**Mini racing quadcopter, ready to fly**

**Who and why**
- For new pilots aged 14 and up who race indoors and in the garden. They want a palm-sized craft that survives bad landings.
- A cheap product: cost decides between otherwise equal solutions.

**Volume and maker**
- 100,000 a year.
- We are a toy and model maker with moulding, printing, packing and assembly halls. Regular suppliers cover metalwork, textiles, electronics, motors, batteries, foam and tooling.

**Targets**
- Size with the propellers turning: at most 165 × 165 mm, 55 mm high.
- Mass ready to fly: 68 g.
- Supply: 3.7 V nominal, about 16 W in hover.
- Hover time: 0.14 h on one charge.
- Top speed: 10 m/s.
- Radio range: 30 m.
- Hard landing at 1.5 m/s on one side: 15 N upward under each of the two rotors there.
- Motors stop within 3 s of losing the signal. A jammed rotor must not burn anything.
- The pilot can tell nose from tail at 15 m, also in dim light.

**Use and service**
- Dry weather, including humid climates.
- The battery is charged outside the craft. It is changed without tools, with a pull of at most 20 N.
- A repair bench can change one motor without soldering.

**Must work with**
- Our 2.4 GHz transmitter.
- Our USB charging lead: 4.2 V, keyed plug with two 1.5 mm pins at 3.5 mm pitch.
- Our clip-on propeller guards. Each needs a hole of at least 3.2 × 4 mm in a plate 2.3 mm thick, centred 7.4 mm outward from the rotor axis on the craft's diagonal.
- Our propeller puller, which needs 0.5 mm under the propeller.

# The design

Positions are in mm from the floor midway between the rotors: nose to −y, z up.

## What the landing and the hover ask

1. **The landing sizes the structure.** Two rotors on one side each get 15 N upward, about 27 mm outboard of the body's side. With fixings about 11 mm apart in height, the frame pushes inward at its heads and pulls outward at its feet with 2 × 15 × 27 / 11 = 74 N in all. Rotor thrust is only about 0.3 N each. I add a case of my own: a 15 N knock on one motor from the side.

2. **The mass budget is tight.** Four motors take 20 g and the battery pack 16.3 g. I estimate about 39 g for everything else, so 75 g in all. I size the hover for that, not for 68 g.

## Rotors and motors

3. **58 mm propellers, axes at ±45 mm.** They sweep 90 + 58 = 148 mm.
   - At ±40 mm each disc would overlap the body by nearly 6 mm in plan and blow on it. At ±45 mm it clears the flank's front corner by 0.6 mm.
   - 40 mm propellers would need 58/40 = 1.45 times the ideal hover power, and flight time would fall by about a third.
   - 64 mm propellers at ±50 mm would just fit the size limit. At equal speed they take (64/58)⁵ = 1.6 times the torque, so full throttle would overload the motors more than the 58 mm size does.

4. **Direct drive by 8.5 × 20 mm brushed coreless motors.** Gears would add a wheel, a pinion and a shaft at each corner.
   - Hover needs about 0.9 mN m at 19,500 rpm; the motor is rated at 1.2.
   - Full throttle needs (2.2 − 0.25 A) × 0.69 = 1.35 mN m, 12% over the rating, and briefly 1.6 on a fresh cell. How long it stands that isn't worked out. Stall torque is 4 mN m.
   - The motor's own sintered bushes carry the propeller.

5. **Two-bladed PP propellers, pressed on.** The 0.98 mm bore grips the 1 mm shaft. A 0.6 mm gap under the hub admits the puller. The outer blade advances about 29.5 mm a turn, which gives 11.8 m/s at 400 turns a second. Diagonal rotors turn alike and neighbours oppositely, so their torques cancel. Moulded pips, one or two, match each propeller to its pod. Red propellers in front, black ones behind and two lamps in the nose show the heading.

## Two trusses to each motor

6. **Each motor pod hangs on two upright trusses, 21° apart.** One upright panel is stiff against the landing but weak against the side knock. With chords 2.1 mm wide and 3.9 mm high in all, 15 N at 28.8 mm gives 432 / (3.9 × 2.1² / 6) = 150 MPa, far beyond nylon. Two splayed trusses turn that load mostly into push and pull.

7. **One PA6 moulding per side, with two pods and three posts.** A single moulding for all four arms and the tray would block the slide that forms the posts' inboard pockets, and one broken arm would scrap the lot. PA6 bends before it breaks. It also swells in humid air, so the front keys of the tray locate the frame with 0.05 mm play a side and the rear ones leave 0.25 mm.

8. **Motors go in by pressing.** Three ribs leave 8.3 mm for the 8.5 mm can. A slit in the pod lets the leads slide in with their plug already on. TPE feet stretch over a hollow spigot below.

## A battery that slides in from the tail

9. **A closed cartridge instead of a loose pouch.** A loose pouch is pulled out by its leads and has nothing to guard it. The cartridge holds a 600 mAh cell, 7.5 × 25 × 42 mm, with 1.1 mm above it for swelling and foam at both ends. Its socket fits the charging lead, and a header with the same pins stands on the board. No battery lead is soldered to the board.

10. **A tongue in the tray's floor is the catch.** It is 16 × 1.2 mm and bends 12.7 mm from its root. Pressing its 0.8 mm barb down takes 3 × 2,300 × 2.3 × 0.8 / 12.7³ = 6.2 N. On a 45° slope with friction of 0.3, the pull is 6.2 × 1.3 / 0.7 = 11.5 N, plus the grip of the contacts.

## Body in layers

11. **Tub, board, tray, cartridge, canopy, from below.** The frames' corner tabs are clamped between tub and tray, and the front posts' heads between tray and canopy. The 74 N couple therefore runs through the whole body. These shells are ABS, with walls mostly 1.1 mm.

12. **Board and wiring.** One board carries radio, gyro and motor switches.
    - Motor leads run in a groove under the middle truss to 6.5 A plugs; a stalled motor draws 6.1 A.
    - Stalled motors also pull the cell's voltage down, so I estimate only about 18 A with all four stalled, below the pack's 20 A cut-off. A shunt therefore lets the controller limit current to 14 A and stop a jammed rotor.
    - The antenna is a 31 mm wire, a quarter wave at 2.4 GHz.

## Making it

- **Canopy, panel, tray, tub, battery case and lid:** injection-moulded ABS. Walls have draft, and openings where the mould halves meet lean 3°.
- **Side frames:** moulded PA6, two halves and four slides, so every truss window faces a slide.
- **Feet:** moulded TPE, flexible enough to strip off the core.
- **Propellers:** moulded PP, one mould for each hand, run in red and in black. Blades are 0.8 mm thick over most of their span.
- **Cell pads:** die-cut self-adhesive foam.
- **Board:** FR4, all surface-mounted parts on one side.
- **Bought:** motors, battery pack, connectors, lamps, switch, antenna and 18 thread-forming screws of 1.4 mm.

## Assembly and repair

1. Press the motors into the frames and the feet onto their spigots. Slide the frames onto the tray and screw the middle posts' feet.
2. Fit panel and lamps to the canopy, lower it on, and screw it at the six post heads.
3. Screw the board under the tray. Lay the leads in their grooves and plug in motors and lamps.
4. Close the tub with four screws, check each motor's direction, and press on the propellers.
5. Lay the cell in its case, weld on the lid and slide the cartridge in.

To change a motor, pull the propeller and foot, open the tub and unplug the leads. A pin through the 2.7 mm spigot bore then pushes the motor out.

## Check against the brief

- **Volume:** not shown. Every plastic piece is moulded, but cavities and cycle times for 100,000 craft, with 400,000 propellers and as many feet, have to be worked out.
- **Size:** met, 148 × 148 × 46.8 mm against 165 × 165 × 55 mm.
- **Mass:** missed, about 75 g against 68 g. Before release 7 g must come out of the ABS shells, the cartridge and the board; whether they can give that much has to be worked out, since thinner shells are stressed more in the landing. The model doesn't have this saving yet: its shells, cartridge and board are still those of the 75 g design. If they can't, I must ask the buyer whether 75 g and a hover below 0.139 h will do.
- **Supply and hover power:** one 3.7 V cell, met. About 4.4 A × 3.7 V = 16 W, to be tested.
- **Hover time:** missed narrowly. 0.6 Ah × 3.7 V / 16 W = 0.139 h, and the low-charge cut shortens it. At 68 g hover would take about 16 × (68/75)^1.5 = 13.8 W, which gives 0.6 × 3.7 / 13.8 = 0.161 h; the cut must then keep back no more than 13% of the charge.
- **Top speed:** to be tested.
- **Range:** to be tested.
- **Landing:** to be tested. I estimate that the middle truss reaches 30 MPa, the most I allow nylon for a lasting load, at 12 N. At 15 N that is 30 × 15 / 12 = 38 MPa. The blow is short, but moist nylon yields at about 45 MPa, so little margin is left. The ABS shells see about 31 MPa, also an estimate. Before release the peak stresses must be worked out, for the side knock too, and the truss's bars thickened if they come near yield.
- **Lost signal and jammed rotor:** to be tested. The controller is to cut the motors within 2 s of signal loss. At half throttle a jammed motor draws only about 0.5² × 6.1 = 1.5 A, under the 2 A excess that trips the cut, so the trip must be set lower at part throttle.
- **Nose from tail at 15 m:** to be tested.
- **Humid climates:** play provided at the keys, but the corner screws have only 0.1 mm a side in the frames' tabs. The nylon's swelling must be calculated and the middle and rear screw holes lengthened to suit; to be tested.
- **Battery change:** no tools, met. About 12 N plus the contacts' grip against 20 N, to be tested.
- **Motor change without soldering:** met, each motor's leads end in a plug.
- **Transmitter:** 2.4 GHz radio fitted; pairing to be tested.
- **Charging lead, guards, puller:** met. The socket takes 1.5 mm pins at 3.5 mm pitch; the guards' holes are at least 3.28 × 4.08 mm, in 2.3 mm plate, 7.4 mm out; the puller has 0.6 mm against 0.5 mm.
- **Cost:** not costed.

Two more points stay open. Full throttle overloads the motors and will shorten their life: the controller must limit its length to what their heating allows, or the propellers need less pitch. Full thrust is about 115 g, only 1.5 times the weight.

design.py (build123d, millimetres) builds the pieces and their assembly, and ends with product, the parts list, where each made piece names the folder of its shop programs. Its other words: bodies: what moves as one, the first standing still; joins: how the copies of a body hold; joints: a tree, each at 0 in the pose drawn; after: joints that move first; holds_by: the pair that keeps a setting, or hand, or load; cables: drawn only; order: each copy with the way it comes from, and how far; show: about six seconds of the product at work; set: formed after fitting; comes_out: pulls right out; limbs: a latch, tab or flap that bends as part of its piece; yearly: how many are made in a year; spec: the ratings, loads, sizes and flows of such a product; drives: what moves each axis; balances: it walks, flies, swims or balances. Part 1 of 2:

FILE: design.py
"""Goblin racing quadcopter. The nose points to -y; left and right are as seen from the front."""

from functools import cache
from math import copysign, cos, hypot, radians, sin, sqrt, tan

from build123d import *
from build123d.topology import topo_explore_connected_faces


WALL = 1.1  # canopy, tub, tray and panel
ROOT_R = 0.35  # inside corners
CORNER_R = 0.5  # inside corners of tray and battery case, which take the cell's weight in a crash
DRAFT = 1
SHUT_DRAFT = 3  # edges of slits and notches, where the mould's halves shut on each other
SIDES = (1, -1)
BASE = (Align.CENTER, Align.CENTER, Align.MIN)
HANGING = (Align.CENTER, Align.CENTER, Align.MAX)

# Thread-forming screws, 1.4 mm
SCREW_D, SCREW_HEAD_D, SCREW_HEAD_H = 1.4, 2.7, 1.15
PILOT_D, CLEAR_D, BOSS_D, COUNTERBORE_D = 1.1, 1.6, 3.3, 3.2
BOARD_SCREW, SHELL_SCREW, CORNER_SCREW, HEAD_SCREW = 4, 5, 6, 8  # lengths
SINK_D, SINK_H = 3, 1.2  # takes a head that would stand out

LEAD_IN = 0.3  # chamfer at holes and pins
BURIED = 0.5  # how far ribs and bosses reach into the wall that carries them

# Rotors: 8520 coreless motors, 8.5 x 20 with a 1 mm shaft
ROTOR = 45  # each axis from the middle, in x and in y
MOTOR_D, MOTOR_L, MOTOR_Z = 8.5, 20, 17.8
SHAFT_D, SHAFT_OUT = 1, 5.5
HUB_D, HUB_FOOT_D, HUB_H, HUB_BORE = 4.4, 3.4, 8.4, 0.98
HUB_GAP = 0.6  # over the can, for the puller
HUB_BAND = (3.6, 6.4)  # the straight part, which carries the blades
HUB_Z = MOTOR_Z + MOTOR_L + HUB_GAP
BLADE_EDGE, BLADE_STEPS = 0.2, 14  # the trailing edge; the nose is round
NOSE_POWER, TAIL_POWER = 16, 11  # the section keeps its thickness over most of the chord, for the least wall of PP
BLADE = [  # radius; leading edge y, z; trailing edge y, z; camber; thickness
    (0.5, 1.2, 5.9, -1.3, 4.5, 0.1, 1.1),
    (3, 1.7, 6.0, -2.4, 4.1, 0.15, 1),
    (6, 2.6, 6.0, -3.7, 3.5, 0.25, 0.9),
    (9, 3.1, 6.0, -4.5, 3.2, 0.35, 0.8),
    (12, 3.3, 6.0, -4.9, 3.2, 0.4, 0.8),
    (16, 3.3, 5.9, -5.2, 3.4, 0.4, 0.8),
    (20, 3.1, 5.8, -5.4, 3.8, 0.35, 0.8),
    (23, 2.6, 5.7, -5.3, 4.1, 0.3, 0.8),
    (25.5, 2.0, 5.6, -5.0, 4.3, 0.25, 0.8),
    (27.3, 1.2, 5.5, -4.3, 4.5, 0.2, 0.7),
    (28.5, 0.2, 5.3, -3.3, 4.7, 0.1, 0.55),
    (29, -0.7, 5.2, -2.3, 4.9, 0.05, 0.4),
]
FRONT_BLADES, REAR_BLADES = 38, 41
CW_PIPS, CCW_PIPS, PIP_R, PIP_H = 1, 2, 0.7, 0.3  # a propeller goes on the pod that has as many pips as its blades
BLADE_PIP_ROWS, POD_PIPS_AT = (2, 3), (41, 38)  # rows of BLADE; along the middle truss

# Side frames
FRAME_DRAFT = 0.7
POD_D, POD_Z, POD_RIM_Z = 10.9, 14.3, 27  # across at its foot; the rim slants, and this is its height on the axis
POD_BORE, POD_GRIP, POD_RIBS, POD_RIB_W = 8.7, 8.3, 3, 1  # straight ribs in a drafted bore grip the 8.5 mm can; sizes of the moist nylon
POD_ROOM_D, POD_FLOOR_Z = 7.2, 15.5  # under the can, for the bend of its leads
SLIT_W, SLIT_Z, SLIT_HEADING = 1.8, 15, 225  # the leads slide down it with their plug outside
SPIGOT_D, SPIGOT_BORE, SPIGOT_Z = 5, 2.7, 5.6  # at its tip; the foot is stretched over it, and a pin through it lifts the motor
BEAD_Z, BEAD_H, BEAD_L = 10.5, 0.12, 1.2  # on the spigot
FALL_X, FALL_Y = 0.32, 0.095  # slopes of the plane that tops trusses and pods
LUG_REACH, LUG_W, LUG_Z, LUG_T = 10.4, 6.8, 20.7, 2.3  # takes a clip-on guard
LUG_HOLE_AT, LUG_HOLE_L, LUG_HOLE_W = 7.4, 3.4, 4.2
POST_X, POST_Y, POST_W, POST_L, POST_Z, POST_TOP = 17.7, 28.8, 3.4, 4.4, 21.9, 36.4
POST_BACK = 15.35  # its flat inboard face, at the tab
TAB_X, TAB_TIP, TAB_T = 12.8, 10.9, 1.4  # the tab reaches in between tub and tray
FRAME_PLAY, FRAME_LEAD_IN = 0.1, 0.5  # between tabs and tray, as a frame slides on
TIE_X, TIE_D, TIE_Z, TIE_T, TIE_SEAT = 8.6, 5.2, 33.2, 1.9, 0.6  # the front post's head reaches in between tray and canopy
EAR_SCREW_X = 17.5  # the rear post's head is screwed to the canopy's ear
HEAD_SCREW_Z, HEAD_SEAT_X = 35.9, 22.4  # the middle post's head is screwed to the canopy's flank
ROOT_X, ROOT_D, ROOT_Z, ROOT_TOP = 19.6, 3.6, 25.8, 38.9  # the middle post
ROOT_LUG_L, ROOT_LUG_W, ROOT_LUG_T = 4, 4.2, 2.6
ROOT_BACK = ROOT_X - ROOT_D / 2
POST_CORING, ROOT_CORING, CORING_L, CORING_TOP, SLOT_MOUTH = 2, 1.3, 2.7, 31.2, 0.35
OUTER_TRUSS = dict(start=(POST_X, POST_Y), heading=37.5, length=31.5, width=2.1, web=1.7, low=(22.3, 17.7), bars=(1.8, 2.1), window=(2.7, 24.6), pull=(0, 1, 0))
MIDDLE_TRUSS = dict(start=(21.4, 0), heading=58.5, length=50, width=2.9, web=2.3, low=(ROOT_Z, 17.3), bars=(1.8, 2.3), window=(3.8, 40.3), pull=(1, 0, 0))
FRONT_BRACE, REAR_BRACE, MIDDLE_BRACE = (14.6, 12.2), (19.3, 16.6), (25.6, 24.6)  # foot and head, along the truss
BRACE_W, WINDOW_R, REBATE, BLEND_R = 1.4, 1, 0.7, 4
GROOVE_W, GROOVE_H, GROOVE_FROM, GROOVE_TO = 1.7, 0.9, 7, 42  # for the motor leads, under the middle truss
PINCHES, PINCH_W, PINCH_L = (16, 31), 1.45, 1  # there the groove narrows and grips the leads

# Feet
FOOT = [(1.4, 0), (2.1, 0.7), (3.3, 4.8), (3.9, 8.5), (4.1, 12.3), (3.8, 13.1)]  # radius, height
FOOT_GRIP = 0.3  # its bore is so much smaller than the spigot
FLUTE_W, FLUTE_AT = 2.2, 3.5  # down its inner side

# Body
HALF_W, SEAM_Z, BELLY_Z = 17.5, 24.5, 17.6
BEAK_Y, NOSE_Y, CHEEK_X, CHEEK_Y, FLANK_Y = -45.5, -44.4, 14.1, -42, -34
TAIL_Y, TAIL_CORNER = 32.4, 1.5
LIP_Z, LIP_HALF = 29.9, 14.8  # top and half width of the V between canopy and nose
SKIRT_END, SHOULDER_END = 26.1, 28
ROOF_Z = 37.6  # the canopy's underside over the battery
MOUTH_HALF, MOUTH_L, MOUTH_H = 14.3, 2, 0.7  # there it flares to lead the cartridge in
CROWN = [  # y, height on the middle line, fall to the flank
    (-48, 32.3, 2.2), (-43, 35.3, 2.2), (-37, 38.2, 2.2), (-30, 41, 2.2), (-21, 43.5, 2.1), (-11, 45, 2),
    (-1, 45.4, 1.9), (9, 44.7, 1.6), (19, 42.7, 1.1), (25, 40.7, 0.7), (31, 38.2, 0.3),
]
FLANK_R = 1.2
BEAK_PLANE = ((0, BEAK_Y, 31.6), (0, -0.85, 0.53))  # a point and the normal
EYE_PLANE = ((CHEEK_X, CHEEK_Y, 30.7), (0.38, -0.71, 0.59))
EYE_POCKET, EYE_DEPTH = [(15.5, 36.2), (7, 33.6), (14, 31.1)], 0.5  # corners as x, z
LAMP_AT = (12.2, -36.2, 33)  # the back of its flange
LAMP_D, LAMP_BORE, LAMP_FLANGE_D, LAMP_FLANGE_T, LAMP_L, LAMP_PITCH, LAMP_LEGS = 3, 3.2, 3.8, 1, 5.2, 2.5, 4  # 3 mm LED
WELL = [(6.9, -29.5), (8.3, -13), (8.5, 4)]  # half width and y of the trough between the shoulders
WELL_BEVEL, BEVEL_SLOPE = 0.9, 0.4
WELL_END, WELL_END_R, WELL_Z = 12.5, 2, ROOF_Z + 1  # its floor, under the panel
EAR_D, EAR_X, EAR_T, EAR_R, EAR_ROOT = 5, 18.5, 2.5, 0.9, 21.5
PAD_FACE_W, PAD_FACE_Z = 3.6, (34, 38)  # on the flank, for the middle post
PANEL = [(-31.5, 39.4), (-21, 43.1), (-11, 44.8), (-3, 45.1), (3, 44.1), (8, 41.9), (12.6, 38.4)]  # y, height
PANEL_END = 10.5
PANEL_CROWN, PANEL_GAP = 1.3, 0.15
PANEL_SCREWS, DIMPLE_H = (-13, -3), 1.4  # y of each
DISC_D, DISC_Z, LENS_D, PUPIL_D, DISC_DEPTH = 6.5, 23.3, 5.3, 2, 0.35
BELLY_R = 1.4
CORNER_SEAT_Z = 20.2  # under the heads of the corner screws
LEAD_Y, LEAD_NOTCH_W, LEAD_NOTCH_Z = 5.3, 3.4, 20.3  # where the motor leads enter the tub
VENTS, VENT_L, VENT_W = range(-8, 21, 4), 20, 1.8
TUB_LIPS, TUB_LIP_L, TUB_LIP_H = (-17, 17), 10, 1.1  # locate the canopy's skirt

# Battery tray
TRAY_Z, TRAY_T, TRAY_HALF, TRAY_ROOM, TRAY_TOP, TRAY_FRONT, TRAY_DRAFT = ROOT_Z, 1, 15.2, 14.1, 32.7, -32.2, 0.6
ROOT_EAR_D, EAR_NOTCH_Z = 4.4, ROOT_Z + 0.2  # the ears under the middle posts
KEY_PLAY, KEY_TOP = {-1: 0.05, 1: 0.25}, 30.4  # keys enter the corner posts: the front one locates, the rear one lets the nylon swell
BAY_Z, BAY_FRONT = TRAY_Z + TRAY_T, -23.6
TOWER_PILOT = 4.4  # the towers carry the front posts' ties and the canopy's bosses
LATCH_ROOT, LATCH_END, LATCH_W, LATCH_T, LATCH_SLOT = 17.5, 33.2, 16, 1.2, 1.2
BARB_H, BARB_FLAT, BARB_ANGLE = 0.8, 0.3, 45
LATCH_TURN, LATCH_ROOM = 5.2, 1.6  # degrees to let go; the tub's notch stops it
TRAY_VENTS, TRAY_VENT_L, TRAY_VENT_W = (-7.2, 0, 7.2), 26, 5

# Battery cartridge
CASE_WALL, CASE_FLOOR, LID_T, CASE_HALF, CASE_END, DECK_Z = WALL, 1, 0.9, 14, 29.5, 37.3
CASE_FRONT, LID_Z = BAY_FRONT + 0.2, DECK_Z - LID_T
NOSE_BEVEL = (1.2, 0.45)  # leads the lid in under the canopy
DIRECTOR_W, DIRECTOR_H, WELD_T = 0.5, 0.3, 0.1  # the energy director on the case's rim, and the layer that it melts to
LID_LIP_H, LID_LIP_L, LID_PLAY = 0.6, 3, 0.1
CELL_W, CELL_L, CELL_T = 25, 42, 7.5  # 752540 pouch with its protection board; the case takes it 0.5 wider and 1.1 thicker
PAD_W, PAD_H, PAD_T, PAD_R, PAD_ROOM = 16, 7, 2, 1, 1.5  # a foam cushion at each end of the cell
CELL_Z, CELL_END = BAY_Z + CASE_FLOOR, CASE_END - CASE_WALL - PAD_ROOM - 0.1
CELL_FRONT = CELL_END - CELL_L
BULKHEAD_Y = CELL_FRONT - PAD_ROOM  # its rear face
CELL_LEAD_X, CELL_LEAD_Z, CELL_LEAD_SLOT = 10.3, 33.5, (8, 11.5)  # where the leads leave the cell and cross the bulkhead
RING_D, RING_BORE, RING_T, RING_ROOT, RING_REACH, RING_TILT = 13, 7.8, 1.6, 27, 5.9, 18  # it thickens from RING_T at its tip to the lid's underside
STRIP_FROM, STRIP_H = 13.2, 0.6  # the raised strip that ends in the ring
ARROW_Y, ARROW_W, ARROW_L, ARROW_BAR, ARROW_DEPTH = 24.2, 4, 3.6, 7, 0.4
POWER_W, POWER_H, POWER_L, POWER_PITCH, POWER_PIN_D, POWER_PIN_L = 7, 4, 5, 3.5, 1.5, 3.5  # two-pole plug
POWER_Z, POWER_PLAY = 30.5, 0.15  # the socket floats by this to meet the pins
POWER_BACK = BAY_FRONT - POWER_L
COLLAR_AT, COLLAR_T, COLLAR_W = 1.2, 1, 8.6  # the socket's shoulders, from the mating face

# Flight board, parts facing down
BOARD_W, BOARD_L, BOARD_T, BOARD_R, BOARD_Z = 30, 51, 1, 1.5, 23
TONGUE_W, TONGUE_Y = 19.4, -32  # reaches forward between the tabs
BOARD_HOLES = [(x, y) for x in (12.3, -12.3) for y in (19.6, -19.6)]
BOARD_PINS, BOARD_PIN_D = [(12.3, 23.4), (-12.3, -23.4)], 1.4  # locate the board
PARTS_Z = BOARD_Z - BOARD_T
SOCKET_W, SOCKET_L, SOCKET_H = 8, 7.6, 2  # Pico-Lock, two poles at 2, entered from the side
PLUG_W, PLUG_IN, PLUG_OUT, PLUG_T, PLUG_PITCH = 5.6, 5.2, 1, 1.4, 2
MOTOR_SOCKET_X = BOARD_W / 2 - 0.4  # its mouth
LAMP_SOCKET_W, LAMP_SOCKET_L, LAMP_SOCKET_H = 4.2, 4.5, 1.5  # Pico-EZmate, two poles at 1.2
LAMP_PLUG_W, LAMP_PLUG_L, LAMP_PLUG_FLOOR, LAMP_PLUG_PITCH = 3, 3.7, 0.3, 1.2
LAMP_SOCKET_X, LAMP_SOCKET_Y = 6.6, -28.6
POWER_PADS = [(s * POWER_PITCH / 2, BAY_FRONT - y) for s in SIDES for y in (1.2, 3.8)]  # two legs a pole
POWER_LEG_D, POWER_LEG_L, POWER_HOLE_D = 1, 1.8, 1.2
SWITCH_Y, SWITCH_L, SWITCH_W, SWITCH_H = -14, 9, 3.6, 3.5  # JS202011 slide switch, worked through the belly
KNOB_W, KNOB_H, SWITCH_TRAVEL, SWITCH_GAP = 1.5, 2, 2, 0.4
ANTENNA_AT, ANTENNA_D, ANTENNA_DROP, ANTENNA_RUN = (-7.5, 24), 0.7, 2.4, (6, 16.5, 6)  # a quarter wave


# Helpers


def mirrored(half):
    """The closed outline of which these points are the +x side."""
    return [*half, *[(-x, y) for x, y in reversed(half) if x]]


def flat(points, plane=Plane.XY):
    return Face(Wire.make_polygon([plane.from_local_coords(p) for p in points]))


def block(x0, x1, y0, y1, z0, z1):
    return Solid.make_box(abs(x1 - x0), abs(y1 - y0), abs(z1 - z0), Plane((min(x0, x1), min(y0, y1), min(z0, z1))))


def drafted(face, z0, z1, inset=0, draft=DRAFT, at=None):
    """A prism from z0 to z1 that narrows toward z1. At height `at` (or z0) it is the face less the inset."""
    rate, at = tan(radians(draft)) * (1 if z1 > z0 else -1), z0 if at is None else at
    shrunk = lambda by: face.outer_wire().offset_2d(-by, Kind.INTERSECTION) if abs(by) > 1e-6 else face.outer_wire()
    return Solid.make_loft([shrunk(inset + rate * (z - at)).moved(Pos(0, 0, z)) for z in (z0, z1)], ruled=True)


def oblong(x0, x1, y0, y1, radius=0):
    face = flat([(x0, y0), (x1, y0), (x1, y1), (x0, y1)])
    return face.fillet_2d(radius, face.vertices()) if radius else face


def peg(x, y, d, z0, z1, draft=DRAFT):
    """A round boss or core pin, d across at z1, which widens toward z0."""
    plane, h = Plane((x, y, z0), z_dir=(0, 0, z1 - z0)), abs(z1 - z0)
    return Solid.make_cone(d / 2 + h * tan(radians(draft)), d / 2, h, plane) if draft else Solid.make_cylinder(d / 2, h, plane)


def pilot(x, y, z, depth, way=(0, 0, 1)):
    """A screw's pilot hole with a lead-in."""
    hole = peg(0, 0, PILOT_D, 0, depth, 0.6) + Solid.make_cone(PILOT_D / 2 + LEAD_IN, PILOT_D / 2, LEAD_IN)
    return hole.moved(Plane((x, y, z), z_dir=way).location)


def along_y(points, y0, y1):
    """A prism through points x, z."""
    return Solid.extrude(flat(points, Plane.XZ.offset(-y0)), (0, y1 - y0, 0))


def along_x(points, half):
    """A prism through points y, z."""
    return Solid.extrude(flat(points, Plane.YZ.offset(-half)), (2 * half, 0, 0))


def pip(point, normal=(0, 0, 1)):
    """A low dome on a face."""
    plane = Plane(point, z_dir=normal).offset(PIP_H - PIP_R)
    return Solid.make_sphere(PIP_R, plane, angle1=15)


def turned(*profiles):
    with BuildPart() as part:
        for profile in profiles:
            with BuildSketch(Plane.XZ):
                Polygon(*profile, align=None)
            revolve(axis=Axis.Z)
    return part.part


def beyond(plane):
    """All that lies in front of a plane."""
    return Solid.make_box(400, 400, 200, Plane(plane.from_local_coords((-200, -200, 0)), plane.x_dir, plane.z_dir))


def vault(rows, half, low):
    """A solid along y with an arched top; rows: y, height in the middle, fall at `half` from it."""
    sections = []
    for y, z, fall in rows:
        left, right = (-half, y, z - fall), (half, y, z - fall)
        sides = Wire.make_polygon([right, (half, y, low), (-half, y, low), left], close=False)
        sections.append(Wire([Edge.make_three_point_arc(left, (0, y, z), right), *sides.edges()]))
    return Solid.make_loft(sections)


def sunk(rows, inset):
    """The rows of a vault, moved in square to its top."""
    near = [(rows[max(k - 1, 0)], rows[min(k + 1, len(rows) - 1)]) for k in range(len(rows))]
    return [(y, z - inset * hypot(1, (b[1] - a[1]) / (b[0] - a[0])), fall) for (y, z, fall), (a, b) in zip(rows, near)]


def inside_corners(part, low, high):
    """The hollow edges whose middle lies between two heights."""
    return part.edges().filter_by_position(Axis.Z, low - 0.01, high + 0.01).filter_by(lambda e: len(topo_explore_connected_faces(e)) == 2 and e.is_interior)


def chamfer_at(part, z, d, size, x=0, y=0):
    """Chamfers the round edge of that diameter at that height."""
    rim = part.edges().filter_by(GeomType.CIRCLE).filter_by(lambda e: abs(e.radius - d / 2) < 0.05 and (e.arc_center - Vector(x, y, z)).length < 0.01)
    chamfer(rim, size)


# Propellers and feet


def blade_arc(row):
    """The camber line, from the trailing edge to the nose."""
    x, front_y, front_z, back_y, back_z, camber, thickness = row
    return Edge.make_three_point_arc((x, back_y, back_z), (x, (front_y + back_y) / 2, (front_z + back_z) / 2 + camber), (x, front_y, front_z))


def blade_skin(row, u, side=1):
    """On the upper or lower face, at the share u of the chord behind the nose."""
    thick = sqrt(1 - (1 - u) ** NOSE_POWER) * (row[6] - (row[6] - BLADE_EDGE) * u ** TAIL_POWER)
    return blade_arc(row) @ (1 - u) + Vector(0, 0, side * thick / 2)


def blade():
    sections, steps = [], [k / BLADE_STEPS for k in range(-BLADE_STEPS, BLADE_STEPS + 1)]
    for row in BLADE:
        skin = Edge.make_spline([blade_skin(row, s * s, copysign(1, s)) for s in steps], parameters=steps)
        sections.append(Wire([skin, Edge.make_line(skin @ 1, skin @ 0)]))
    return Solid.make_loft(sections)


@cache
def propeller_form(pips):
    """Turns anticlockwise seen from above. Origin: the foot of the hub."""
    one = blade()
    for k in BLADE_PIP_ROWS[:pips]:
        chord = blade_arc(BLADE[k]) % 0.6
        one += pip(blade_skin(BLADE[k], 0.4), Vector(1, 0, 0).cross(chord))
    with BuildPart() as propeller:
        with BuildSketch(Plane.XZ):
            with BuildLine():
                Polyline((0, HUB_H), (0, 0), (HUB_FOOT_D / 2, 0), (HUB_D / 2, HUB_BAND[0]), (HUB_D / 2, HUB_BAND[1]))
                RadiusArc((HUB_D / 2, HUB_BAND[1]), (0, HUB_H), -HUB_D / 2 - 0.01)
            make_face()
        revolve(axis=Axis.Z)
        with PolarLocations(0, 2):
            add(one)
        Cylinder(HUB_BORE / 2, SHAFT_OUT - HUB_GAP, align=BASE, mode=Mode.SUBTRACT)  # grips the 1 mm shaft; a ground core pin holds it to 0.01
        chamfer_at(propeller, 0, HUB_BORE, LEAD_IN)
    return propeller.part


def make_propeller_ccw():
    return propeller_form(CCW_PIPS)


@cache
def make_propeller_cw():
    other = propeller_form(CW_PIPS)
    with BuildPart() as propeller:
        add(other)
        mirror(about=Plane.XZ, mode=Mode.REPLACE)
    return propeller.part


def spigot_side(less=0):
    """Radius and height along the pod's spigot, from its tip over the bead to the pod."""
    at = lambda z, proud=0: (SPIGOT_D / 2 - less + proud + (z - SPIGOT_Z) * tan(radians(FRAME_DRAFT)), z)
    return [at(SPIGOT_Z, -LEAD_IN), at(SPIGOT_Z + 2 * LEAD_IN), at(BEAD_Z - BEAD_L), at(BEAD_Z - 0.3, BEAD_H), at(BEAD_Z, BEAD_H), at(BEAD_Z + BEAD_H), at(POD_Z - LEAD_IN), at(POD_Z, LEAD_IN)]


def foot_room():
    return turned([(0, SPIGOT_Z), *spigot_side(FOOT_GRIP / 2), (0, POD_Z)])


@cache
def make_foot():
    """A boot over the pod's spigot; its flute faces -y."""
    room = foot_room()
    with BuildPart() as foot:
        with BuildSketch(Plane.XZ):
            with BuildLine():
                Polyline((0, POD_Z), (0, 0), FOOT[0])
                TangentArc(FOOT[:2], tangent=(1, 0))
                Spline(FOOT[1:-1])
                Polyline(*FOOT[-2:], (FOOT[-1][0], POD_Z), (0, POD_Z))
            make_face()
        revolve(axis=Axis.Z)
        add(room, mode=Mode.SUBTRACT)
        with Locations((0, -FLUTE_AT, 0)):
            Box(FLUTE_W, FLUTE_W, POD_Z, align=(Align.CENTER, Align.MAX, Align.MIN), mode=Mode.SUBTRACT)
    return foot.part


# Side frames: the right one is drawn, by its rear half


def frame_top(x, y):
    return POD_RIM_Z + FALL_X * (ROTOR - x) + FALL_Y * (ROTOR - y)


class Truss:
    """An upright lattice from a post to a pod. s runs along it; `out` is measured toward the face that a slide forms."""

    def __init__(self, start, heading, length, width, web, low, bars, window, pull):
        self.start, self.heading, self.length, self.width, self.web = Vector(start), heading, length, width, web
        self.low, self.bars, self.window, self.pull = low, bars, window, Vector(pull)
        self.along = Vector(cos(radians(heading)), sin(radians(heading)))
        across = Vector(-self.along.Y, self.along.X)
        self.normal = across if across.dot(self.pull) > 0 else -across

    def at(self, s, z, out=0):
        return self.start + self.along * s + self.normal * out + Vector(0, 0, z)

    def top(self, s):
        point = self.at(s, 0)
        return frame_top(point.X, point.Y)

    def bottom(self, s):
        return self.low[0] + (self.low[1] - self.low[0]) * max(s - 1, 0) / (self.length - 1)

    def face(self):
        """The outer face, which leans by the draft."""
        return Plane(self.at(0, POD_RIM_Z, self.width / 2), z_dir=self.normal - Vector(0, 0, tan(radians(FRAME_DRAFT))))

    def blank(self):
        plan = Face(Wire.make_polygon([self.at(s, 0, way * self.width / 2) for s, way in ((0, 1), (self.length, 1), (self.length, -1), (0, -1))]))
        under = [(-1, self.low[0]), (1, self.low[0]), (self.length + 1, self.bottom(self.length + 1)), (self.length + 1, 0), (-1, 0)]
        return drafted(plan, 42, 12, draft=FRAME_DRAFT, at=POD_RIM_Z) - self.cut(under, -3, 3, self.normal)

    def cut(self, corners, deep, proud, way, radius=0):
        """A prism along `way` through the corners (s, z) on the middle plane."""
        face = Face(Wire.make_polygon([self.at(*c) for c in corners]))
        face, step = face.fillet_2d(radius, face.vertices()) if radius else face, way / way.dot(self.normal)
        return Solid.extrude(face.moved(Location(step * deep)), step * (proud - deep))

    def opening(self, feet, heads, more=0):
        lower = lambda s: (s, self.bottom(s) + self.bars[1] - more)
        upper = lambda s: (s, self.top(s) - self.bars[0] + more)
        return [lower(feet[0] - more), lower(feet[1] + more), upper(heads[1] + more), upper(heads[0] - more)]

    def pockets(self, brace):
        """Two windows with the brace between them, in a rebate that leaves a flange on each bar."""
        (first, last), (foot, head), half = self.window, brace, BRACE_W / 2
        windows = [self.opening((first, foot - half), (first, head - half)), self.opening((foot + half, last), (head + half, last))]
        rebate = self.cut(self.opening(self.window, self.window, REBATE), self.web - self.width / 2, 2, self.pull, WINDOW_R)
        return [rebate, *[self.cut(w, -self.width / 2 - 0.3, 2, self.pull, WINDOW_R) for w in windows]]


OUTER, MIDDLE = Truss(**OUTER_TRUSS), Truss(**MIDDLE_TRUSS)
TAB_Z = POST_Z + TAB_T
LUG_PLACE = Pos(ROTOR, ROTOR) * Rot(0, 0, 45)


def both_ends(*shapes):
    return [*shapes, *[s.mirror(Plane.XZ) for s in shapes]]


def post_back(z):
    """It follows the tray's wall, and leans away more above it."""
    return POST_BACK + tan(radians(TRAY_DRAFT)) * (min(z, TIE_Z) - TAB_Z) + tan(radians(SHUT_DRAFT)) * max(z - TIE_Z, 0)


def motor_seat():
    """The bore of a pod with its ribs, lead-in and slit, the room under the can, and the spigot's bore. Origin on the axis."""
    slit = drafted(oblong(0, POD_D / 2 + 0.6, -SLIT_W / 2, SLIT_W / 2), 40, SLIT_Z, draft=SHUT_DRAFT, at=SLIT_Z).rotate(Axis.Z, SLIT_HEADING)
    rim = Plane((0, 0, POD_RIM_Z), z_dir=(FALL_X, FALL_Y, 1))
    mouth = [(rim.offset(z), r) for z, r in ((-1.5, POD_GRIP / 2 - 0.1), (0.3, POD_BORE / 2 + 0.35))]
    lead_in = Solid.make_loft([Wire.make_ellipse(r / plane.z_dir.Z, r, Plane((0, 0, plane.origin.Z), rim.z_dir.cross(Vector(FALL_Y, -FALL_X)), rim.z_dir)) for plane, r in mouth], ruled=True)
    rib = block(-POD_D, -POD_GRIP / 2, -POD_RIB_W / 2, POD_RIB_W / 2, MOTOR_Z - 1, POD_RIM_Z + 3)
    bore = peg(0, 0, POD_BORE, 40, MOTOR_Z, FRAME_DRAFT) - [rib.rotate(Axis.Z, SLIT_HEADING + k * 360 / POD_RIBS) for k in range(POD_RIBS)]
    return bore + lead_in + peg(0, 0, POD_ROOM_D, MOTOR_Z + 1, POD_FLOOR_Z) + peg(0, 0, SPIGOT_BORE, POD_FLOOR_Z + 1, SPIGOT_Z) + slit


def behind_posts():
    """The room inboard of both corner posts, over their tabs and the lead-in on each tab's tip."""
    low, half = TAB_Z - FRAME_LEAD_IN, POST_Y + POST_L
    outline = [(-ROTOR, low), (TAB_TIP, low), (TAB_TIP + 1.5 * FRAME_LEAD_IN, TAB_Z), *[(post_back(z), z) for z in (TAB_Z, TIE_Z, 60)], (-ROTOR, 60)]
    return along_y(outline, -90, 90) & drafted(oblong(-90, 90, -half, half), 61, low - 1, draft=SHUT_DRAFT, at=low)


@cache
def frame_above():
    """All that lies over the rear half of a frame: its top is cut by this."""
    slope = Plane((ROTOR, ROTOR, POD_RIM_Z), z_dir=(FALL_X, FALL_Y, 1))
    step, over_post = behind_posts() & block(-90, 90, 0, 90, 0, 60), drafted(oblong(-ROTOR, 90, POST_Y / 2, 90), 60, POST_TOP, draft=SHUT_DRAFT, at=POST_TOP)
    over_lug = drafted(oblong(2, LUG_REACH + 1, -LUG_W / 2 - 0.5, LUG_W / 2 + 0.5), 40, LUG_Z + LUG_T, draft=SHUT_DRAFT, at=LUG_Z + LUG_T)
    lug_hole = drafted(oblong(LUG_HOLE_AT - LUG_HOLE_L / 2, LUG_HOLE_AT + LUG_HOLE_L / 2, -LUG_HOLE_W / 2, LUG_HOLE_W / 2, 0.4), LUG_Z + LUG_T + 1, LUG_Z)
    pod, bore = pod_skin(), motor_seat().moved(Pos(ROTOR, ROTOR))
    with BuildPart() as above:
        add(beyond(slope) & block(0, 90, 0, 90, 0, 60))
        add([block(-ROTOR, 90, 0, 90, ROOT_TOP, 60), over_post, step])
        add([over_lug.moved(LUG_PLACE) - pod, lug_hole.moved(LUG_PLACE), bore])
    return above.part


def pod_skin():
    return peg(ROTOR, ROTOR, POD_D, 42, POD_Z, FRAME_DRAFT)


def inboard_pockets(back=POST_BACK - 1):
    """Formed from the inboard side: the middle post's waist and the face of its head, and a slot that cores out each post.
    The corner posts' slots are chamfered, to pass the fillets of the tray's keys."""
    z0, z1 = ROOT_Z + ROOT_LUG_T, ROOT_TOP - ROOT_LUG_T - 0.6
    waist = block(back, ROOT_X + 0.6, -ROOT_LUG_W, ROOT_LUG_W, z0, z1) - peg(ROOT_X, 0, ROOT_D - 0.1, z0, z1, 0) - block(ROOT_X, 30, 0.05 - ROOT_D / 2, ROOT_D / 2 - 0.05, z0, z1)
    face = along_y([(back, z1), (ROOT_BACK, z1), (ROOT_BACK, ROOT_TOP - FRAME_LEAD_IN), (ROOT_BACK + LEAD_IN, ROOT_TOP), (back, ROOT_TOP)], -ROOT_LUG_W, ROOT_LUG_W)
    slot = lambda y, wide, x, low, high: Solid.extrude(Plane.YZ.offset(back) * oblong(y - wide / 2, y + wide / 2, low, high, 0.5), (x - back, 0, 0))
    rim = lambda y, x, more: Plane.YZ.offset(x) * oblong(y - POST_CORING / 2 - more, y + POST_CORING / 2 + more, TAB_Z + 1.4 - more, CORING_TOP + more, 0.5 + more).outer_wire()
    stations = ((back, SLOT_MOUTH), (POST_BACK, SLOT_MOUTH), (POST_BACK + SLOT_MOUTH, 0), (POST_BACK + CORING_L, 0))
    posts = [Solid.make_loft([rim(s * POST_Y, x, more) for x, more in stations], ruled=True) for s in SIDES]
    return [waist + face + slot(0, ROOT_CORING, ROOT_BACK + CORING_L, ROOT_Z + SHELL_SCREW + 0.6, HEAD_SCREW_Z - 2), *posts]


def head_screw_hole():
    """Through the head of the middle post, from the crotch of the trusses."""
    seat = Plane((HEAD_SEAT_X, 0, HEAD_SCREW_Z), z_dir=(1, 0, 0))
    return Solid.make_cylinder(SINK_D / 2, 6, seat) + Solid.make_cylinder(CLEAR_D / 2, HEAD_SEAT_X - ROOT_BACK, seat.reverse())


def tie_holes():
    """In the front post's tie: the seat of the canopy's boss, with its lead-in, and the screw's hole."""
    r, top = BOSS_D / 2 - 0.1, TIE_Z + TIE_T
    return turned([(0, TIE_Z), (CLEAR_D / 2, TIE_Z), (CLEAR_D / 2, top - TIE_SEAT), (r, top - TIE_SEAT), (r, top - LEAD_IN), (r + LEAD_IN, top), (0, top)]).moved(Pos(TIE_X, -POST_Y))


def ear_pilot():
    return pilot(EAR_SCREW_X, POST_Y, POST_TOP, SHELL_SCREW - EAR_T + SINK_H + 0.6, (0, 0, -1))


def pod_pips(side):
    """On the middle trusses of the right (1) or left (-1) frame."""
    marks = []
    for j in SIDES:
        for s in POD_PIPS_AT[:CCW_PIPS if side == j else CW_PIPS]:
            x, y, z = MIDDLE.at(s, MIDDLE.top(s))
            marks.append(pip((side * x, j * y, z), (side * FALL_X, j * FALL_Y, 1)))
    return marks


@cache
def frame_blank():
    """The frame before the slides take their pockets."""
    above, pod, trusses = frame_above(), pod_skin(), [OUTER.blank(), MIDDLE.blank()]
    groove = MIDDLE.cut([(GROOVE_FROM, 10), (GROOVE_TO, 10), *[(s, MIDDLE.bottom(s) + GROOVE_H) for s in (GROOVE_TO, GROOVE_FROM)]], -GROOVE_W / 2, GROOVE_W / 2, MIDDLE.normal)
    for s in PINCHES:
        nib = [(s, 5), (s + PINCH_L, 5), (s + PINCH_L, 40), (s, 40)]
        groove -= [MIDDLE.cut(nib, side * PINCH_W / 2, side * GROOVE_W, MIDDLE.normal) for side in SIDES]
    spigot = turned([(0, SPIGOT_Z), *spigot_side(), (0, POD_Z)]).moved(Pos(ROTOR, ROTOR))
    heel = along_y([(ROOT_BACK - 0.5, ROOT_Z), (ROOT_BACK + FRAME_LEAD_IN, ROOT_Z), (ROOT_BACK - 0.5, ROOT_Z + 2 * FRAME_LEAD_IN)], 0, ROOT_LUG_W)  # leads the middle post onto its ear
    lug = drafted(oblong(2, LUG_REACH, -LUG_W / 2, LUG_W / 2, 0.6), LUG_Z + LUG_T + 1, LUG_Z, at=LUG_Z + LUG_T).moved(LUG_PLACE)
    post = drafted(oblong(TAB_TIP, POST_X + POST_W / 2, POST_Y - POST_L / 2, POST_Y + POST_L / 2, POST_W / 2 - 0.3), 42, POST_Z, draft=FRAME_DRAFT, at=POST_Z)
    root = drafted(oblong(ROOT_X - ROOT_LUG_L / 2 + 0.2, ROOT_X + ROOT_LUG_L / 2 + 0.4, -ROOT_LUG_W / 2, ROOT_LUG_W / 2, 0.6), 42, ROOT_Z, draft=FRAME_DRAFT, at=ROOT_Z)
    fork = MIDDLE.start.X + MIDDLE.width / 2 / MIDDLE.along.Y + BLEND_R / MIDDLE.along.Y  # centre of the blend between the middle trusses
    crotch = block(ROOT_X + 2, fork - BLEND_R * MIDDLE.along.Y, 0, BLEND_R * MIDDLE.along.X, ROOT_Z, 42) - peg(fork, 0, 2 * BLEND_R - 0.2, 43, ROOT_Z - 1, 0)
    holes = [tie_holes(), ear_pilot(), pilot(ROOT_X, 0, ROOT_Z, SHELL_SCREW - 0.3)]
    with BuildPart() as frame:
        add([pod, spigot, lug, post, root, crotch, *trusses])
        split(bisect_by=Plane.XZ, keep=Keep.BOTTOM)
        add(above, mode=Mode.SUBTRACT)
        chamfer_at(frame, POD_Z, POD_D, 0.4, ROTOR, ROTOR)
        add([groove, heel, peg(TAB_X, POST_Y, CLEAR_D, POST_Z, TAB_Z)], mode=Mode.SUBTRACT)
        mirror(about=Plane.XZ)
        with BuildSketch(Plane.XY.offset(TIE_Z)):  # the front post's tie
            with Locations((TIE_X, -POST_Y)):
                Circle(TIE_D / 2)
                Rectangle(POST_BACK + BURIED - TIE_X, POST_L, align=(Align.MIN, Align.CENTER))
        extrude(amount=TIE_T)
        add(holes, mode=Mode.SUBTRACT)
    return frame.part


@cache
def frame_pockets():
    """By the way their slide leaves: rear, front, outboard."""
    return OUTER.pockets(REAR_BRACE), [p.mirror(Plane.XZ) for p in OUTER.pockets(FRONT_BRACE)], [*both_ends(*MIDDLE.pockets(MIDDLE_BRACE)), head_screw_hole()]


@cache
def frame_form():
    blank, pockets = frame_blank(), (*frame_pockets(), inboard_pockets())
    with BuildPart() as frame:
        add(blank)
        for group in pockets:
            for pocket in group:
                add(pocket, mode=Mode.SUBTRACT)
    return frame.part


@cache
def make_right_frame():
    form, pips = frame_form(), pod_pips(1)
    with BuildPart() as frame:
        add([form, *pips])
    return frame.part


@cache
def make_left_frame():
    form, pips = frame_form(), pod_pips(-1)
    with BuildPart() as frame:
        add(form)
        mirror(about=Plane.YZ, mode=Mode.REPLACE)
        add(pips)
    return frame.part


# Canopy and panel


def facet(plane, side=1, inset=0):
    (x, y, z), (i, j, k) = plane
    return Plane((side * x, y, z), z_dir=(side * i, j, k)).offset(-inset)


def on_eye(x, z):
    (x0, y0, z0), (i, j, k) = EYE_PLANE
    return Vector(x, y0 - (i * (x - x0) + k * (z - z0)) / j, z)


def lamp_plane(side):
    """Origin on the back of the lamp's flange, z along the lamp."""
    x, y, z = LAMP_AT
    return Plane((side * x, y, z), x_dir=(1, 0, 0), z_dir=(0, -1, 0))


def well_plan(end):
    return flat(mirrored([*WELL, (WELL[-1][0], end)]))


def well_bevel(inset):
    """Breaks the shoulders' inner edges."""
    sections = []
    for y, z, fall in CROWN[2:]:
        (x0, y0), (x1, y1) = WELL[:2] if y < WELL[1][1] else WELL[1:]
        x = min(x0 + (x1 - x0) * (y - y0) / (y1 - y0), WELL[-1][0])
        low = z - fall * (x / HALF_W) ** 2 - WELL_BEVEL - 1.15 * inset
        sections.append(Wire.make_polygon([(a, y, b) for a, b in mirrored([(x - 0.4, low - 0.4 * BEVEL_SLOPE), (x + 4, low + 4 * BEVEL_SLOPE)])]))
    return Solid.make_loft(sections) & block(-20, 20, WELL[0][1] + 0.05 - inset, 40, ROOF_Z if inset else WELL_Z + 0.2, 60)


@cache
def canopy_form(inset=0):
    """The canopy as a solid. With an inset it is the room inside, open downward."""
    low = SEAM_Z - 2 * bool(inset)
    plan = flat(mirrored([(0, BEAK_Y), (CHEEK_X, CHEEK_Y), (HALF_W, FLANK_Y), (HALF_W, SHOULDER_END)]))
    walls, top = drafted(plan, low, 50, inset, at=SEAM_Z), vault(sunk(CROWN, inset), HALF_W + 0.5, 15)
    well, bevel = drafted(well_plan(40), 50, WELL_Z - 3 * inset, -inset, at=WELL_Z), well_bevel(inset)
    with BuildPart() as form:
        add(walls)
        add(top, mode=Mode.INTERSECT)
        flanks = form.edges().filter_by(lambda e: abs((e @ 0.5).X) > HALF_W - 2 and (e @ 0.5).Z > ROOF_Z and e.length > 40)
        fillet(flanks, max(FLANK_R - inset, ROOT_R))
        split(bisect_by=facet(BEAK_PLANE, 1, inset), keep=Keep.BOTTOM)
        for side in SIDES:
            split(bisect_by=facet(EYE_PLANE, side, inset and inset + EYE_DEPTH * inset / WALL), keep=Keep.BOTTOM)
        add(well & block(-20, 20, -50, 50, ROOF_Z, 60) if inset else well, mode=Mode.SUBTRACT)
        add(bevel, mode=Mode.SUBTRACT)
    return form.part


def nose_vee():
    """Below the canopy's lower edge at the nose."""
    vee = flat(mirrored([(0, LIP_Z), (LIP_HALF, SEAM_Z), (LIP_HALF, 10)]), Plane.XZ.offset(-FLANK_Y + 4))
    return Solid.extrude(vee, (0, -40, 0))


def canopy_openings():
    """Open downward: the nose, the slots for the front posts, the notches for the tray's ears, the tail with the cartridge's mouth."""
    slots = [drafted(oblong(*sorted((s * (TRAY_HALF - 1), s * (HALF_W + 2))), -POST_Y - POST_L / 2 - 0.4, -POST_Y + POST_L / 2 + 0.4), 10, POST_TOP + 0.2, draft=SHUT_DRAFT, at=POST_TOP) for s in SIDES]
    notches = drafted(oblong(-30, 30, -ROOT_EAR_D / 2 - 0.25, ROOT_EAR_D / 2 + 0.25), 10, EAR_NOTCH_Z, draft=SHUT_DRAFT, at=EAR_NOTCH_Z)
    tail = drafted(oblong(-30, 30, SKIRT_END, 45), 10, POST_TOP, draft=SHUT_DRAFT, at=POST_TOP)
    flare = [(SHOULDER_END - MOUTH_L, 10), (SHOULDER_END - MOUTH_L, ROOF_Z), (SHOULDER_END, ROOF_Z + MOUTH_H), (45, ROOF_Z + MOUTH_H), (45, 10)]
    mouth = along_x(flare, HALF_W) & drafted(oblong(-MOUTH_HALF, MOUTH_HALF, 0, 50), 9, 40, draft=SHUT_DRAFT, at=ROOF_Z + MOUTH_H)
    return [nose_vee(), *slots, notches, tail, mouth]


def flank_pad(side):
    """The middle post's head is drawn against it; it slopes below, to pass the post."""
    low, high = PAD_FACE_Z
    outline = [(HALF_W - BURIED - 0.3, low - 1.5), (ROOT_BACK, low), (ROOT_BACK, high), (HALF_W - BURIED - 0.3, high)]
    return along_y([(side * x, z) for x, z in outline], -PAD_FACE_W / 2, PAD_FACE_W / 2)


def flank_pilot(side):
    return pilot(side * ROOT_BACK, 0, HEAD_SCREW_Z, ROOT_BACK - MOUTH_HALF + 0.15, (-side, 0, 0))


def flank_bosses(side):
    """Hang from a shoulder beside the cartridge: one behind the pad, and the root of the ear."""
    span = sorted((side * MOUTH_HALF, side * HALF_W))
    root = [(MOUTH_HALF + 0.2, SHOULDER_END), (MOUTH_HALF + 0.2, SKIRT_END - 1), (HALF_W, EAR_ROOT - 1.5), (HALF_W, SHOULDER_END)]
    boss = drafted(oblong(*span, -BOSS_D / 2 + 0.15, BOSS_D / 2 - 0.15), 47, HEAD_SCREW_Z - BOSS_D / 2, draft=TRAY_DRAFT, at=HEAD_SCREW_Z)
    return [boss, drafted(flat([(side * x, y) for x, y in root[::side]]), 47, POST_TOP, at=POST_TOP)]


def ear_holes():
    seat = POST_TOP + EAR_T - SINK_H
    return [peg(s * EAR_SCREW_X, POST_Y, d, z0, z1) for s in SIDES for d, z0, z1 in ((SINK_D, 43, seat), (CLEAR_D, seat, POST_TOP))]


def deck_opening():
    """Behind the panel the trough has no floor, and the battery shows."""
    return drafted(oblong(-WELL[-1][0], WELL[-1][0], WELL_END, 40, WELL_END_R), WELL_Z, ROOF_Z)


def eye_cuts(reach=8):
    """For both eyes: the three-cornered hollow round the lamp, with the lamp's bore."""
    pocket = Face(Wire.make_polygon([on_eye(x, z) - Vector(0, EYE_DEPTH / EYE_PLANE[1][1], 0) for x, z in EYE_POCKET]))
    bore = Solid.make_cylinder(LAMP_BORE / 2, reach + 3, lamp_plane(1).offset(LAMP_FLANGE_T))
    right = Solid.extrude(pocket.fillet_2d(0.3, pocket.vertices()), (0, -reach, 0)) + bore
    return [right, right.mirror(Plane.YZ)]


def lamp_seat(side):
    """A sleeve that hangs from the brow; the lamp's flange stops on it."""
    seat, r = lamp_plane(side).offset(LAMP_FLANGE_T), LAMP_BORE / 2 + WALL
    corners = [seat.from_local_coords(p) for p in ((r, 0), (r + 0.2, 8), (-r - 0.2, 8), (-r, 0))]
    outline = Wire([*Wire.make_polygon(corners, close=False).edges(), Edge.make_three_point_arc(corners[3], seat.from_local_coords((0, -r)), corners[0])])
    return Solid.extrude(Face(outline), (0, -8, 0))


def dimples():
    """Sink the panel's screw heads above the battery: the bosses, and their hollows."""
    top = ROOF_Z + DIMPLE_H
    return [peg(0, y, COUNTERBORE_D + 2, WELL_Z - BURIED, top + 1) for y in PANEL_SCREWS], [peg(0, y, d, ROOF_Z, z) for y in PANEL_SCREWS for d, z in ((COUNTERBORE_D, top), (CLEAR_D, top + 1))]


@cache
def make_canopy():
    outside, inside, between = canopy_form(), canopy_form(WALL), canopy_form(WALL / 2)
    openings, deck, (pads, hollows) = canopy_openings(), deck_opening(), dimples()
    seat = TIE_Z + TIE_T - TIE_SEAT
    inner = [part & between for s in SIDES for part in (peg(s * TIE_X, -POST_Y, BOSS_D - 0.3, 46, seat, 0.6), lamp_seat(s), *flank_bosses(s))]
    holes = [*eye_cuts(), *hollows, *ear_holes(), *[hole for s in SIDES for hole in (pilot(s * TIE_X, -POST_Y, seat, TOWER_PILOT), flank_pilot(s))]]
    with BuildPart() as ears:
        with BuildSketch(Plane.XY.offset(POST_TOP)) as plan:
            with Locations((EAR_X, POST_Y)):
                Circle(EAR_D / 2)
                Rectangle(EAR_X - MOUTH_HALF, EAR_D, align=(Align.MAX, Align.CENTER))
            fillet(plan.vertices().group_by(Axis.X)[0].sort_by(Axis.Y)[-1], EAR_R + 0.3)
        extrude(amount=EAR_T)
        fillet(ears.edges().group_by(Axis.Z)[-1].filter_by(lambda e: e.center().X > MOUTH_HALF + 1.5), EAR_R)
        mirror(about=Plane.YZ)
    with BuildPart() as canopy:
        add(outside)
        add(inside, mode=Mode.SUBTRACT)
        add([*openings, deck], mode=Mode.SUBTRACT)
        add([*inner, *pads, *[flank_pad(s) for s in SIDES]])
        add(ears.part)
        for hole in holes:
            add(hole, mode=Mode.SUBTRACT)
    return canopy.part


@cache
def panel_form(inset=0):
    top = vault(sunk([(y, z, PANEL_CROWN) for y, z in PANEL], inset), WELL[-1][0] + 1.5, 30)
    return drafted(well_plan(PANEL_END), WELL_Z - bool(inset), 50, PANEL_GAP + inset, at=WELL_Z) & top


@cache
def make_panel():
    outside, inside, between, seat = panel_form(), panel_form(WALL), panel_form(WALL / 2), ROOF_Z + DIMPLE_H + 1
    with BuildPart() as panel:
        add(outside)
        add(inside, mode=Mode.SUBTRACT)
        for y in PANEL_SCREWS:
            add(peg(0, y, BOSS_D - 0.4, 48, seat, 0.6) & between)
            add(pilot(0, y, seat, BOARD_SCREW - 0.45), mode=Mode.SUBTRACT)
    return panel.part


# Tub and tray


def tub_plan():
    right = [(CHEEK_X, CHEEK_Y + 0.2), (HALF_W, FLANK_Y), (HALF_W, TAIL_Y - TAIL_CORNER), (HALF_W - TAIL_CORNER, TAIL_Y)]
    sides = Wire.make_polygon(mirrored(right), close=False)
    return Face(Wire([*sides.edges(), Edge.make_three_point_arc(sides @ 1, (0, NOSE_Y), sides @ 0)]))


@cache
def tub_form(inset=0):
    """The tub as a solid, before its rim is cut. With an inset it is the room inside."""
    walls = drafted(tub_plan(), LIP_Z + 1 + inset, BELLY_Z + inset, inset, at=SEAM_Z)
    with BuildPart() as form:
        add(walls)
        floor = form.edges().group_by(Axis.Z)[0]
        if inset >= WALL:
            fillet(floor, ROOT_R + 0.1)
        else:
            fillet(floor.filter_by(lambda e: abs(e.center().X) > HALF_W - 2 and e.length > 40), BELLY_R - inset)
    return form.part


@cache
def tub_above():
    """All that lies over the tub's rim, with the notches for posts, motor leads and latch."""
    vee = nose_vee()
    with BuildPart() as above:
        add(block(-50, 50, -70, 70, SEAM_Z, 60))
        add([vee, drafted(oblong(-TRAY_HALF, TRAY_HALF, TAIL_Y - 3, 80), SEAM_Z - 1, TRAY_Z, draft=SHUT_DRAFT)], mode=Mode.SUBTRACT)
        for i in SIDES:
            for j in SIDES:
                for y, half, z in ((POST_Y, POST_L / 2 + 0.4, POST_Z), (LEAD_Y, LEAD_NOTCH_W / 2, LEAD_NOTCH_Z)):
                    add(drafted(oblong(*sorted((i * (HALF_W - 2), i * (HALF_W + 2))), j * y - half, j * y + half), SEAM_Z + 0.5, z, draft=SHUT_DRAFT, at=z))
        add(drafted(oblong(-LATCH_W / 2 - 0.5, LATCH_W / 2 + 0.5, TAIL_Y - 4, TAIL_Y + 4), TRAY_Z + 1, TRAY_Z - LATCH_ROOM, draft=SHUT_DRAFT, at=TRAY_Z))
    return above.part


def tub_hollows():
    """Formed from below: counterbores and holes of the corner screws, the window of the switch, and vents."""
    holes = [peg(i * TAB_X, j * POST_Y, d, BELLY_Z, z) for i in SIDES for j in SIDES for d, z in ((COUNTERBORE_D, CORNER_SEAT_Z), (CLEAR_D, POST_Z))]
    x, y = SWITCH_L / 2 + SWITCH_GAP, SWITCH_W / 2 + SWITCH_GAP
    holes.append(drafted(oblong(-x, x, SWITCH_Y - y, SWITCH_Y + y, 0.5), BELLY_Z, BELLY_Z + WALL))
    return holes + [drafted(oblong(-VENT_L / 2, VENT_L / 2, y - VENT_W / 2, y + VENT_W / 2, 0.5), BELLY_Z, BELLY_Z + WALL) for y in VENTS]


def nose_disc():
    """The ring round the blank lens, and its pupil."""
    front, depth = Plane.XZ.offset(-NOSE_Y + 1).shift_origin((0, NOSE_Y - 1, DISC_Z)).reverse(), 1 + DISC_DEPTH + 0.1
    return [Solid.make_cylinder(DISC_D / 2, depth, front) - Solid.make_cylinder(LENS_D / 2, depth, front), Solid.make_cone(PUPIL_D / 2 + 0.4, PUPIL_D / 2 - 0.2, depth, front)]

@cache
def make_tub():
    outside, inside, between, above, hollows, disc = tub_form(), tub_form(WALL), tub_form(WALL / 2), tub_above(), tub_hollows(), nose_disc()
    floor, inner = BELLY_Z + WALL / 2, HALF_W - WALL
    with BuildPart() as tub:
        add(outside)
        add([inside, above], mode=Mode.SUBTRACT)
        add(drafted(oblong(-DISC_D / 2 - 1, DISC_D / 2 + 1, NOSE_Y, NOSE_Y + WALL + 0.55), floor, DISC_Z + DISC_D / 2 + 0.8, at=DISC_Z) & between)  # backs the disc
        for i in SIDES:
            for j in SIDES:
                add(peg(i * TAB_X, j * POST_Y, COUNTERBORE_D + 2, floor, POST_Z))
                add(drafted(oblong(*sorted((i * TAB_X, i * (HALF_W + 1))), j * POST_Y - 0.6, j * POST_Y + 0.6), floor, POST_Z, at=POST_Z) & between)
            for y in TUB_LIPS:
                lip = drafted(oblong(*sorted((i * (inner - 1.05), i * (inner + 0.3))), y - TUB_LIP_L / 2, y + TUB_LIP_L / 2), floor, SEAM_Z + TUB_LIP_H, at=SEAM_Z)
                add(lip - block(i * (inner - 0.1), i * 20, -40, 40, SEAM_Z, 40))
        for cut in (*hollows, *disc):
            add(cut, mode=Mode.SUBTRACT)
    return tub.part


def tray_bay():
    return drafted(oblong(-TRAY_ROOM, TRAY_ROOM, -70, 70), TRAY_TOP + 1, BAY_Z, draft=TRAY_DRAFT, at=BAY_Z)


def tray_mouth():
    """The lead-in for the cartridge."""
    return drafted(flat(mirrored([(TRAY_ROOM - 1, TAIL_Y - 4), (TRAY_ROOM + 0.7, TAIL_Y + 1.6)])), TRAY_TOP + 1, BAY_Z, draft=TRAY_DRAFT, at=BAY_Z)


def tray_bosses():
    """Under the floor: x, y and the height of the foot."""
    return [(i * TAB_X, j * POST_Y, TAB_Z + FRAME_PLAY) for i in SIDES for j in SIDES] + [(x, y, BOARD_Z) for x, y in BOARD_HOLES]


def tray_hollows():
    """Formed from below: the insides of the towers, and the pilots."""
    seat = TIE_Z - TRAY_T
    towers = [peg(s * TIE_X, -POST_Y, d, z0, z1) for s in SIDES for d, z0, z1 in ((COUNTERBORE_D, TRAY_Z, seat), (CLEAR_D, seat, TIE_Z))]
    return towers + [pilot(x, y, z, BAY_Z - z) for x, y, z in tray_bosses()]


def tray_key(i, j):
    """Enters the slot of a corner post, and stops the frame on its floor."""
    half, tip = POST_CORING / 2 - KEY_PLAY[j], POST_BACK + CORING_L
    side = [(TRAY_HALF - BURIED, half), (tip - 2 * LEAD_IN, half), (tip, half - LEAD_IN)]
    plan = [(i * x, j * POST_Y + y) for x, y in (*[(x, -y) for x, y in side], *side[::-1])]
    return drafted(flat(plan[::i]), TRAY_Z, KEY_TOP, draft=TRAY_DRAFT)


def tray_towers(back):
    """The towers, and the wall that ties them and backs the power plug; its rear face lies at `back` on the floor."""
    lead_in = LEAD_IN + 0.1
    top = TIE_Z - lead_in
    with BuildPart() as towers:
        with BuildSketch(Plane.XY.offset(top)) as plan:
            with Locations(*[(s * TIE_X, -POST_Y) for s in SIDES]):
                Circle(TIE_D / 2)
            with Locations((0, back - (top - BAY_Z) * tan(radians(TRAY_DRAFT)))):
                Rectangle(2 * TIE_X, TRAY_T, align=(Align.CENTER, Align.MAX))
            fillet(plan.vertices().filter_by_position(Axis.X, -TIE_X, TIE_X), CORNER_R + 0.2)
        extrude(amount=top - TRAY_Z - BURIED, dir=(0, 0, -1), taper=-TRAY_DRAFT)
        with Locations(*[(s * TIE_X, -POST_Y, top) for s in SIDES]):
            Cone(TIE_D / 2, TIE_D / 2 - lead_in, lead_in, align=BASE)
    return towers.part


@cache
def make_tray():
    """Its two ears show under the middle posts."""
    bay, mouth, hollows, keys = tray_bay(), tray_mouth(), tray_hollows(), [tray_key(i, j) for i in SIDES for j in SIDES]
    crest = CASE_END + BARB_H / tan(radians(BARB_ANGLE))
    barb = [(CASE_END - 0.1, BAY_Z), (crest - 0.1, BAY_Z + BARB_H), (crest - 0.1 + BARB_FLAT, BAY_Z + BARB_H), (LATCH_END, BAY_Z)]
    half, back = POWER_W / 2 + POWER_PLAY, POWER_BACK - POWER_PLAY
    stop = drafted(oblong(-TRAY_ROOM - BURIED, TRAY_ROOM + BURIED, BAY_FRONT - WALL, BAY_FRONT), BAY_Z - BURIED, TRAY_TOP - 0.5, draft=TRAY_DRAFT, at=BAY_Z)  # for the cartridge
    plug_way = drafted(oblong(-half, half, back, BAY_FRONT + POWER_PIN_L + 2 * POWER_PLAY), TRAY_TOP, TRAY_Z, draft=TRAY_DRAFT, at=BAY_Z)  # the power plug rises through here on the board
    front = tray_towers(back)
    with BuildPart() as tray:
        add(drafted(oblong(-TRAY_HALF, TRAY_HALF, TRAY_FRONT, TAIL_Y), TRAY_Z, TRAY_TOP, draft=TRAY_DRAFT))
        add(bay, mode=Mode.SUBTRACT)
        add([*keys, stop, front])
        fillet(inside_corners(tray, BAY_Z, KEY_TOP - 0.5), CORNER_R)
        add([mouth, plug_way], mode=Mode.SUBTRACT)
        with BuildSketch(Plane.XY.offset(SEAM_Z)):  # ears under the middle posts
            for side in SIDES:
                with Locations((side * ROOT_X, 0)):
                    RectangleRounded(ROOT_EAR_D, ROOT_EAR_D, 1.3)
                    Rectangle(ROOT_X - TRAY_ROOM + 1, ROOT_EAR_D, align=(Align.MAX if side > 0 else Align.MIN, Align.CENTER))
                    Circle(CLEAR_D / 2, mode=Mode.SUBTRACT)
        extrude(amount=TRAY_Z - SEAM_Z)
        for x, y, z in tray_bosses():
            add(peg(x, y, BOSS_D, TRAY_Z + BURIED, z))
        for x, y in BOARD_PINS:
            add(peg(x, y, BOARD_PIN_D, TRAY_Z + BURIED, PARTS_Z - 0.5))
            chamfer_at(tray, PARTS_Z - 0.5, BOARD_PIN_D, LEAD_IN, x, y)
        fillet(inside_corners(tray, TRAY_Z, TRAY_Z).filter_by(GeomType.CIRCLE), ROOT_R)  # roots of bosses and pins
        with BuildSketch(Plane.XZ):  # coves at the ears' roots, against the wall and under the floor
            for x, way in ((TRAY_HALF - 0.02, 1), (TRAY_ROOM - 1, -1)):
                with Locations(*[(s * x, TRAY_Z) for s in SIDES]):
                    Rectangle(2 * CORNER_R, CORNER_R, align=(Align.CENTER, Align.MIN if way > 0 else Align.MAX))
                with Locations(*[(s * (x + way * CORNER_R), TRAY_Z + way * CORNER_R) for s in SIDES]):
                    Circle(CORNER_R, mode=Mode.SUBTRACT)
        extrude(amount=ROOT_EAR_D / 2, both=True)
        # The latch: a thickened tongue of the floor, whose barb stands behind the cartridge
        with BuildSketch(Plane.XY.offset(BAY_Z)):
            with Locations((0, LATCH_END)):
                RectangleRounded(LATCH_W, LATCH_END - LATCH_ROOT + 3, 0.6, align=(Align.CENTER, Align.MAX))
        extrude(amount=-LATCH_T)
        add(along_x(barb, LATCH_W / 2 - 0.6))
        with BuildSketch(Plane.XY.offset(TRAY_Z)):
            with Locations(*[(s * (LATCH_W + LATCH_SLOT) / 2, LATCH_ROOT + 10) for s in SIDES]):
                SlotOverall(20, LATCH_SLOT, rotation=90)
            with Locations(*[(x, 0) for x in TRAY_VENTS]):
                SlotOverall(TRAY_VENT_L, TRAY_VENT_W, rotation=90)
        extrude(amount=TRAY_T, mode=Mode.SUBTRACT)
        add(hollows, mode=Mode.SUBTRACT)
    return tray.part


# Battery cartridge


def case_plan():
    return oblong(-CASE_HALF, CASE_HALF, CASE_FRONT, CASE_END, 1.8)


def socket_notch(inset=0):
    """In the case's front wall, for the neck of the battery's socket."""
    half, seat_z = POWER_W / 2 + POWER_PLAY, POWER_Z - POWER_H / 2 - POWER_PLAY
    return drafted(oblong(-half, half, CASE_FRONT - 2, CASE_FRONT + 3), LID_Z + 1, seat_z, inset, SHUT_DRAFT, seat_z)


def case_as_moulded():
    """Before the weld: an energy director runs round the middle of the rim."""
    plan, rim = case_plan().outer_wire(), LID_Z - WELD_T
    flank = lambda way: Solid.make_loft([plan.offset_2d(way * wide / 2 - CASE_WALL / 2).moved(Pos(0, 0, z)) for wide, z in ((DIRECTOR_W, rim), (WELD_T, rim + DIRECTOR_H))], ruled=True)
    return make_battery_case() - beyond(Plane.XY.offset(rim)) + (flank(1) - flank(-1) - socket_notch())
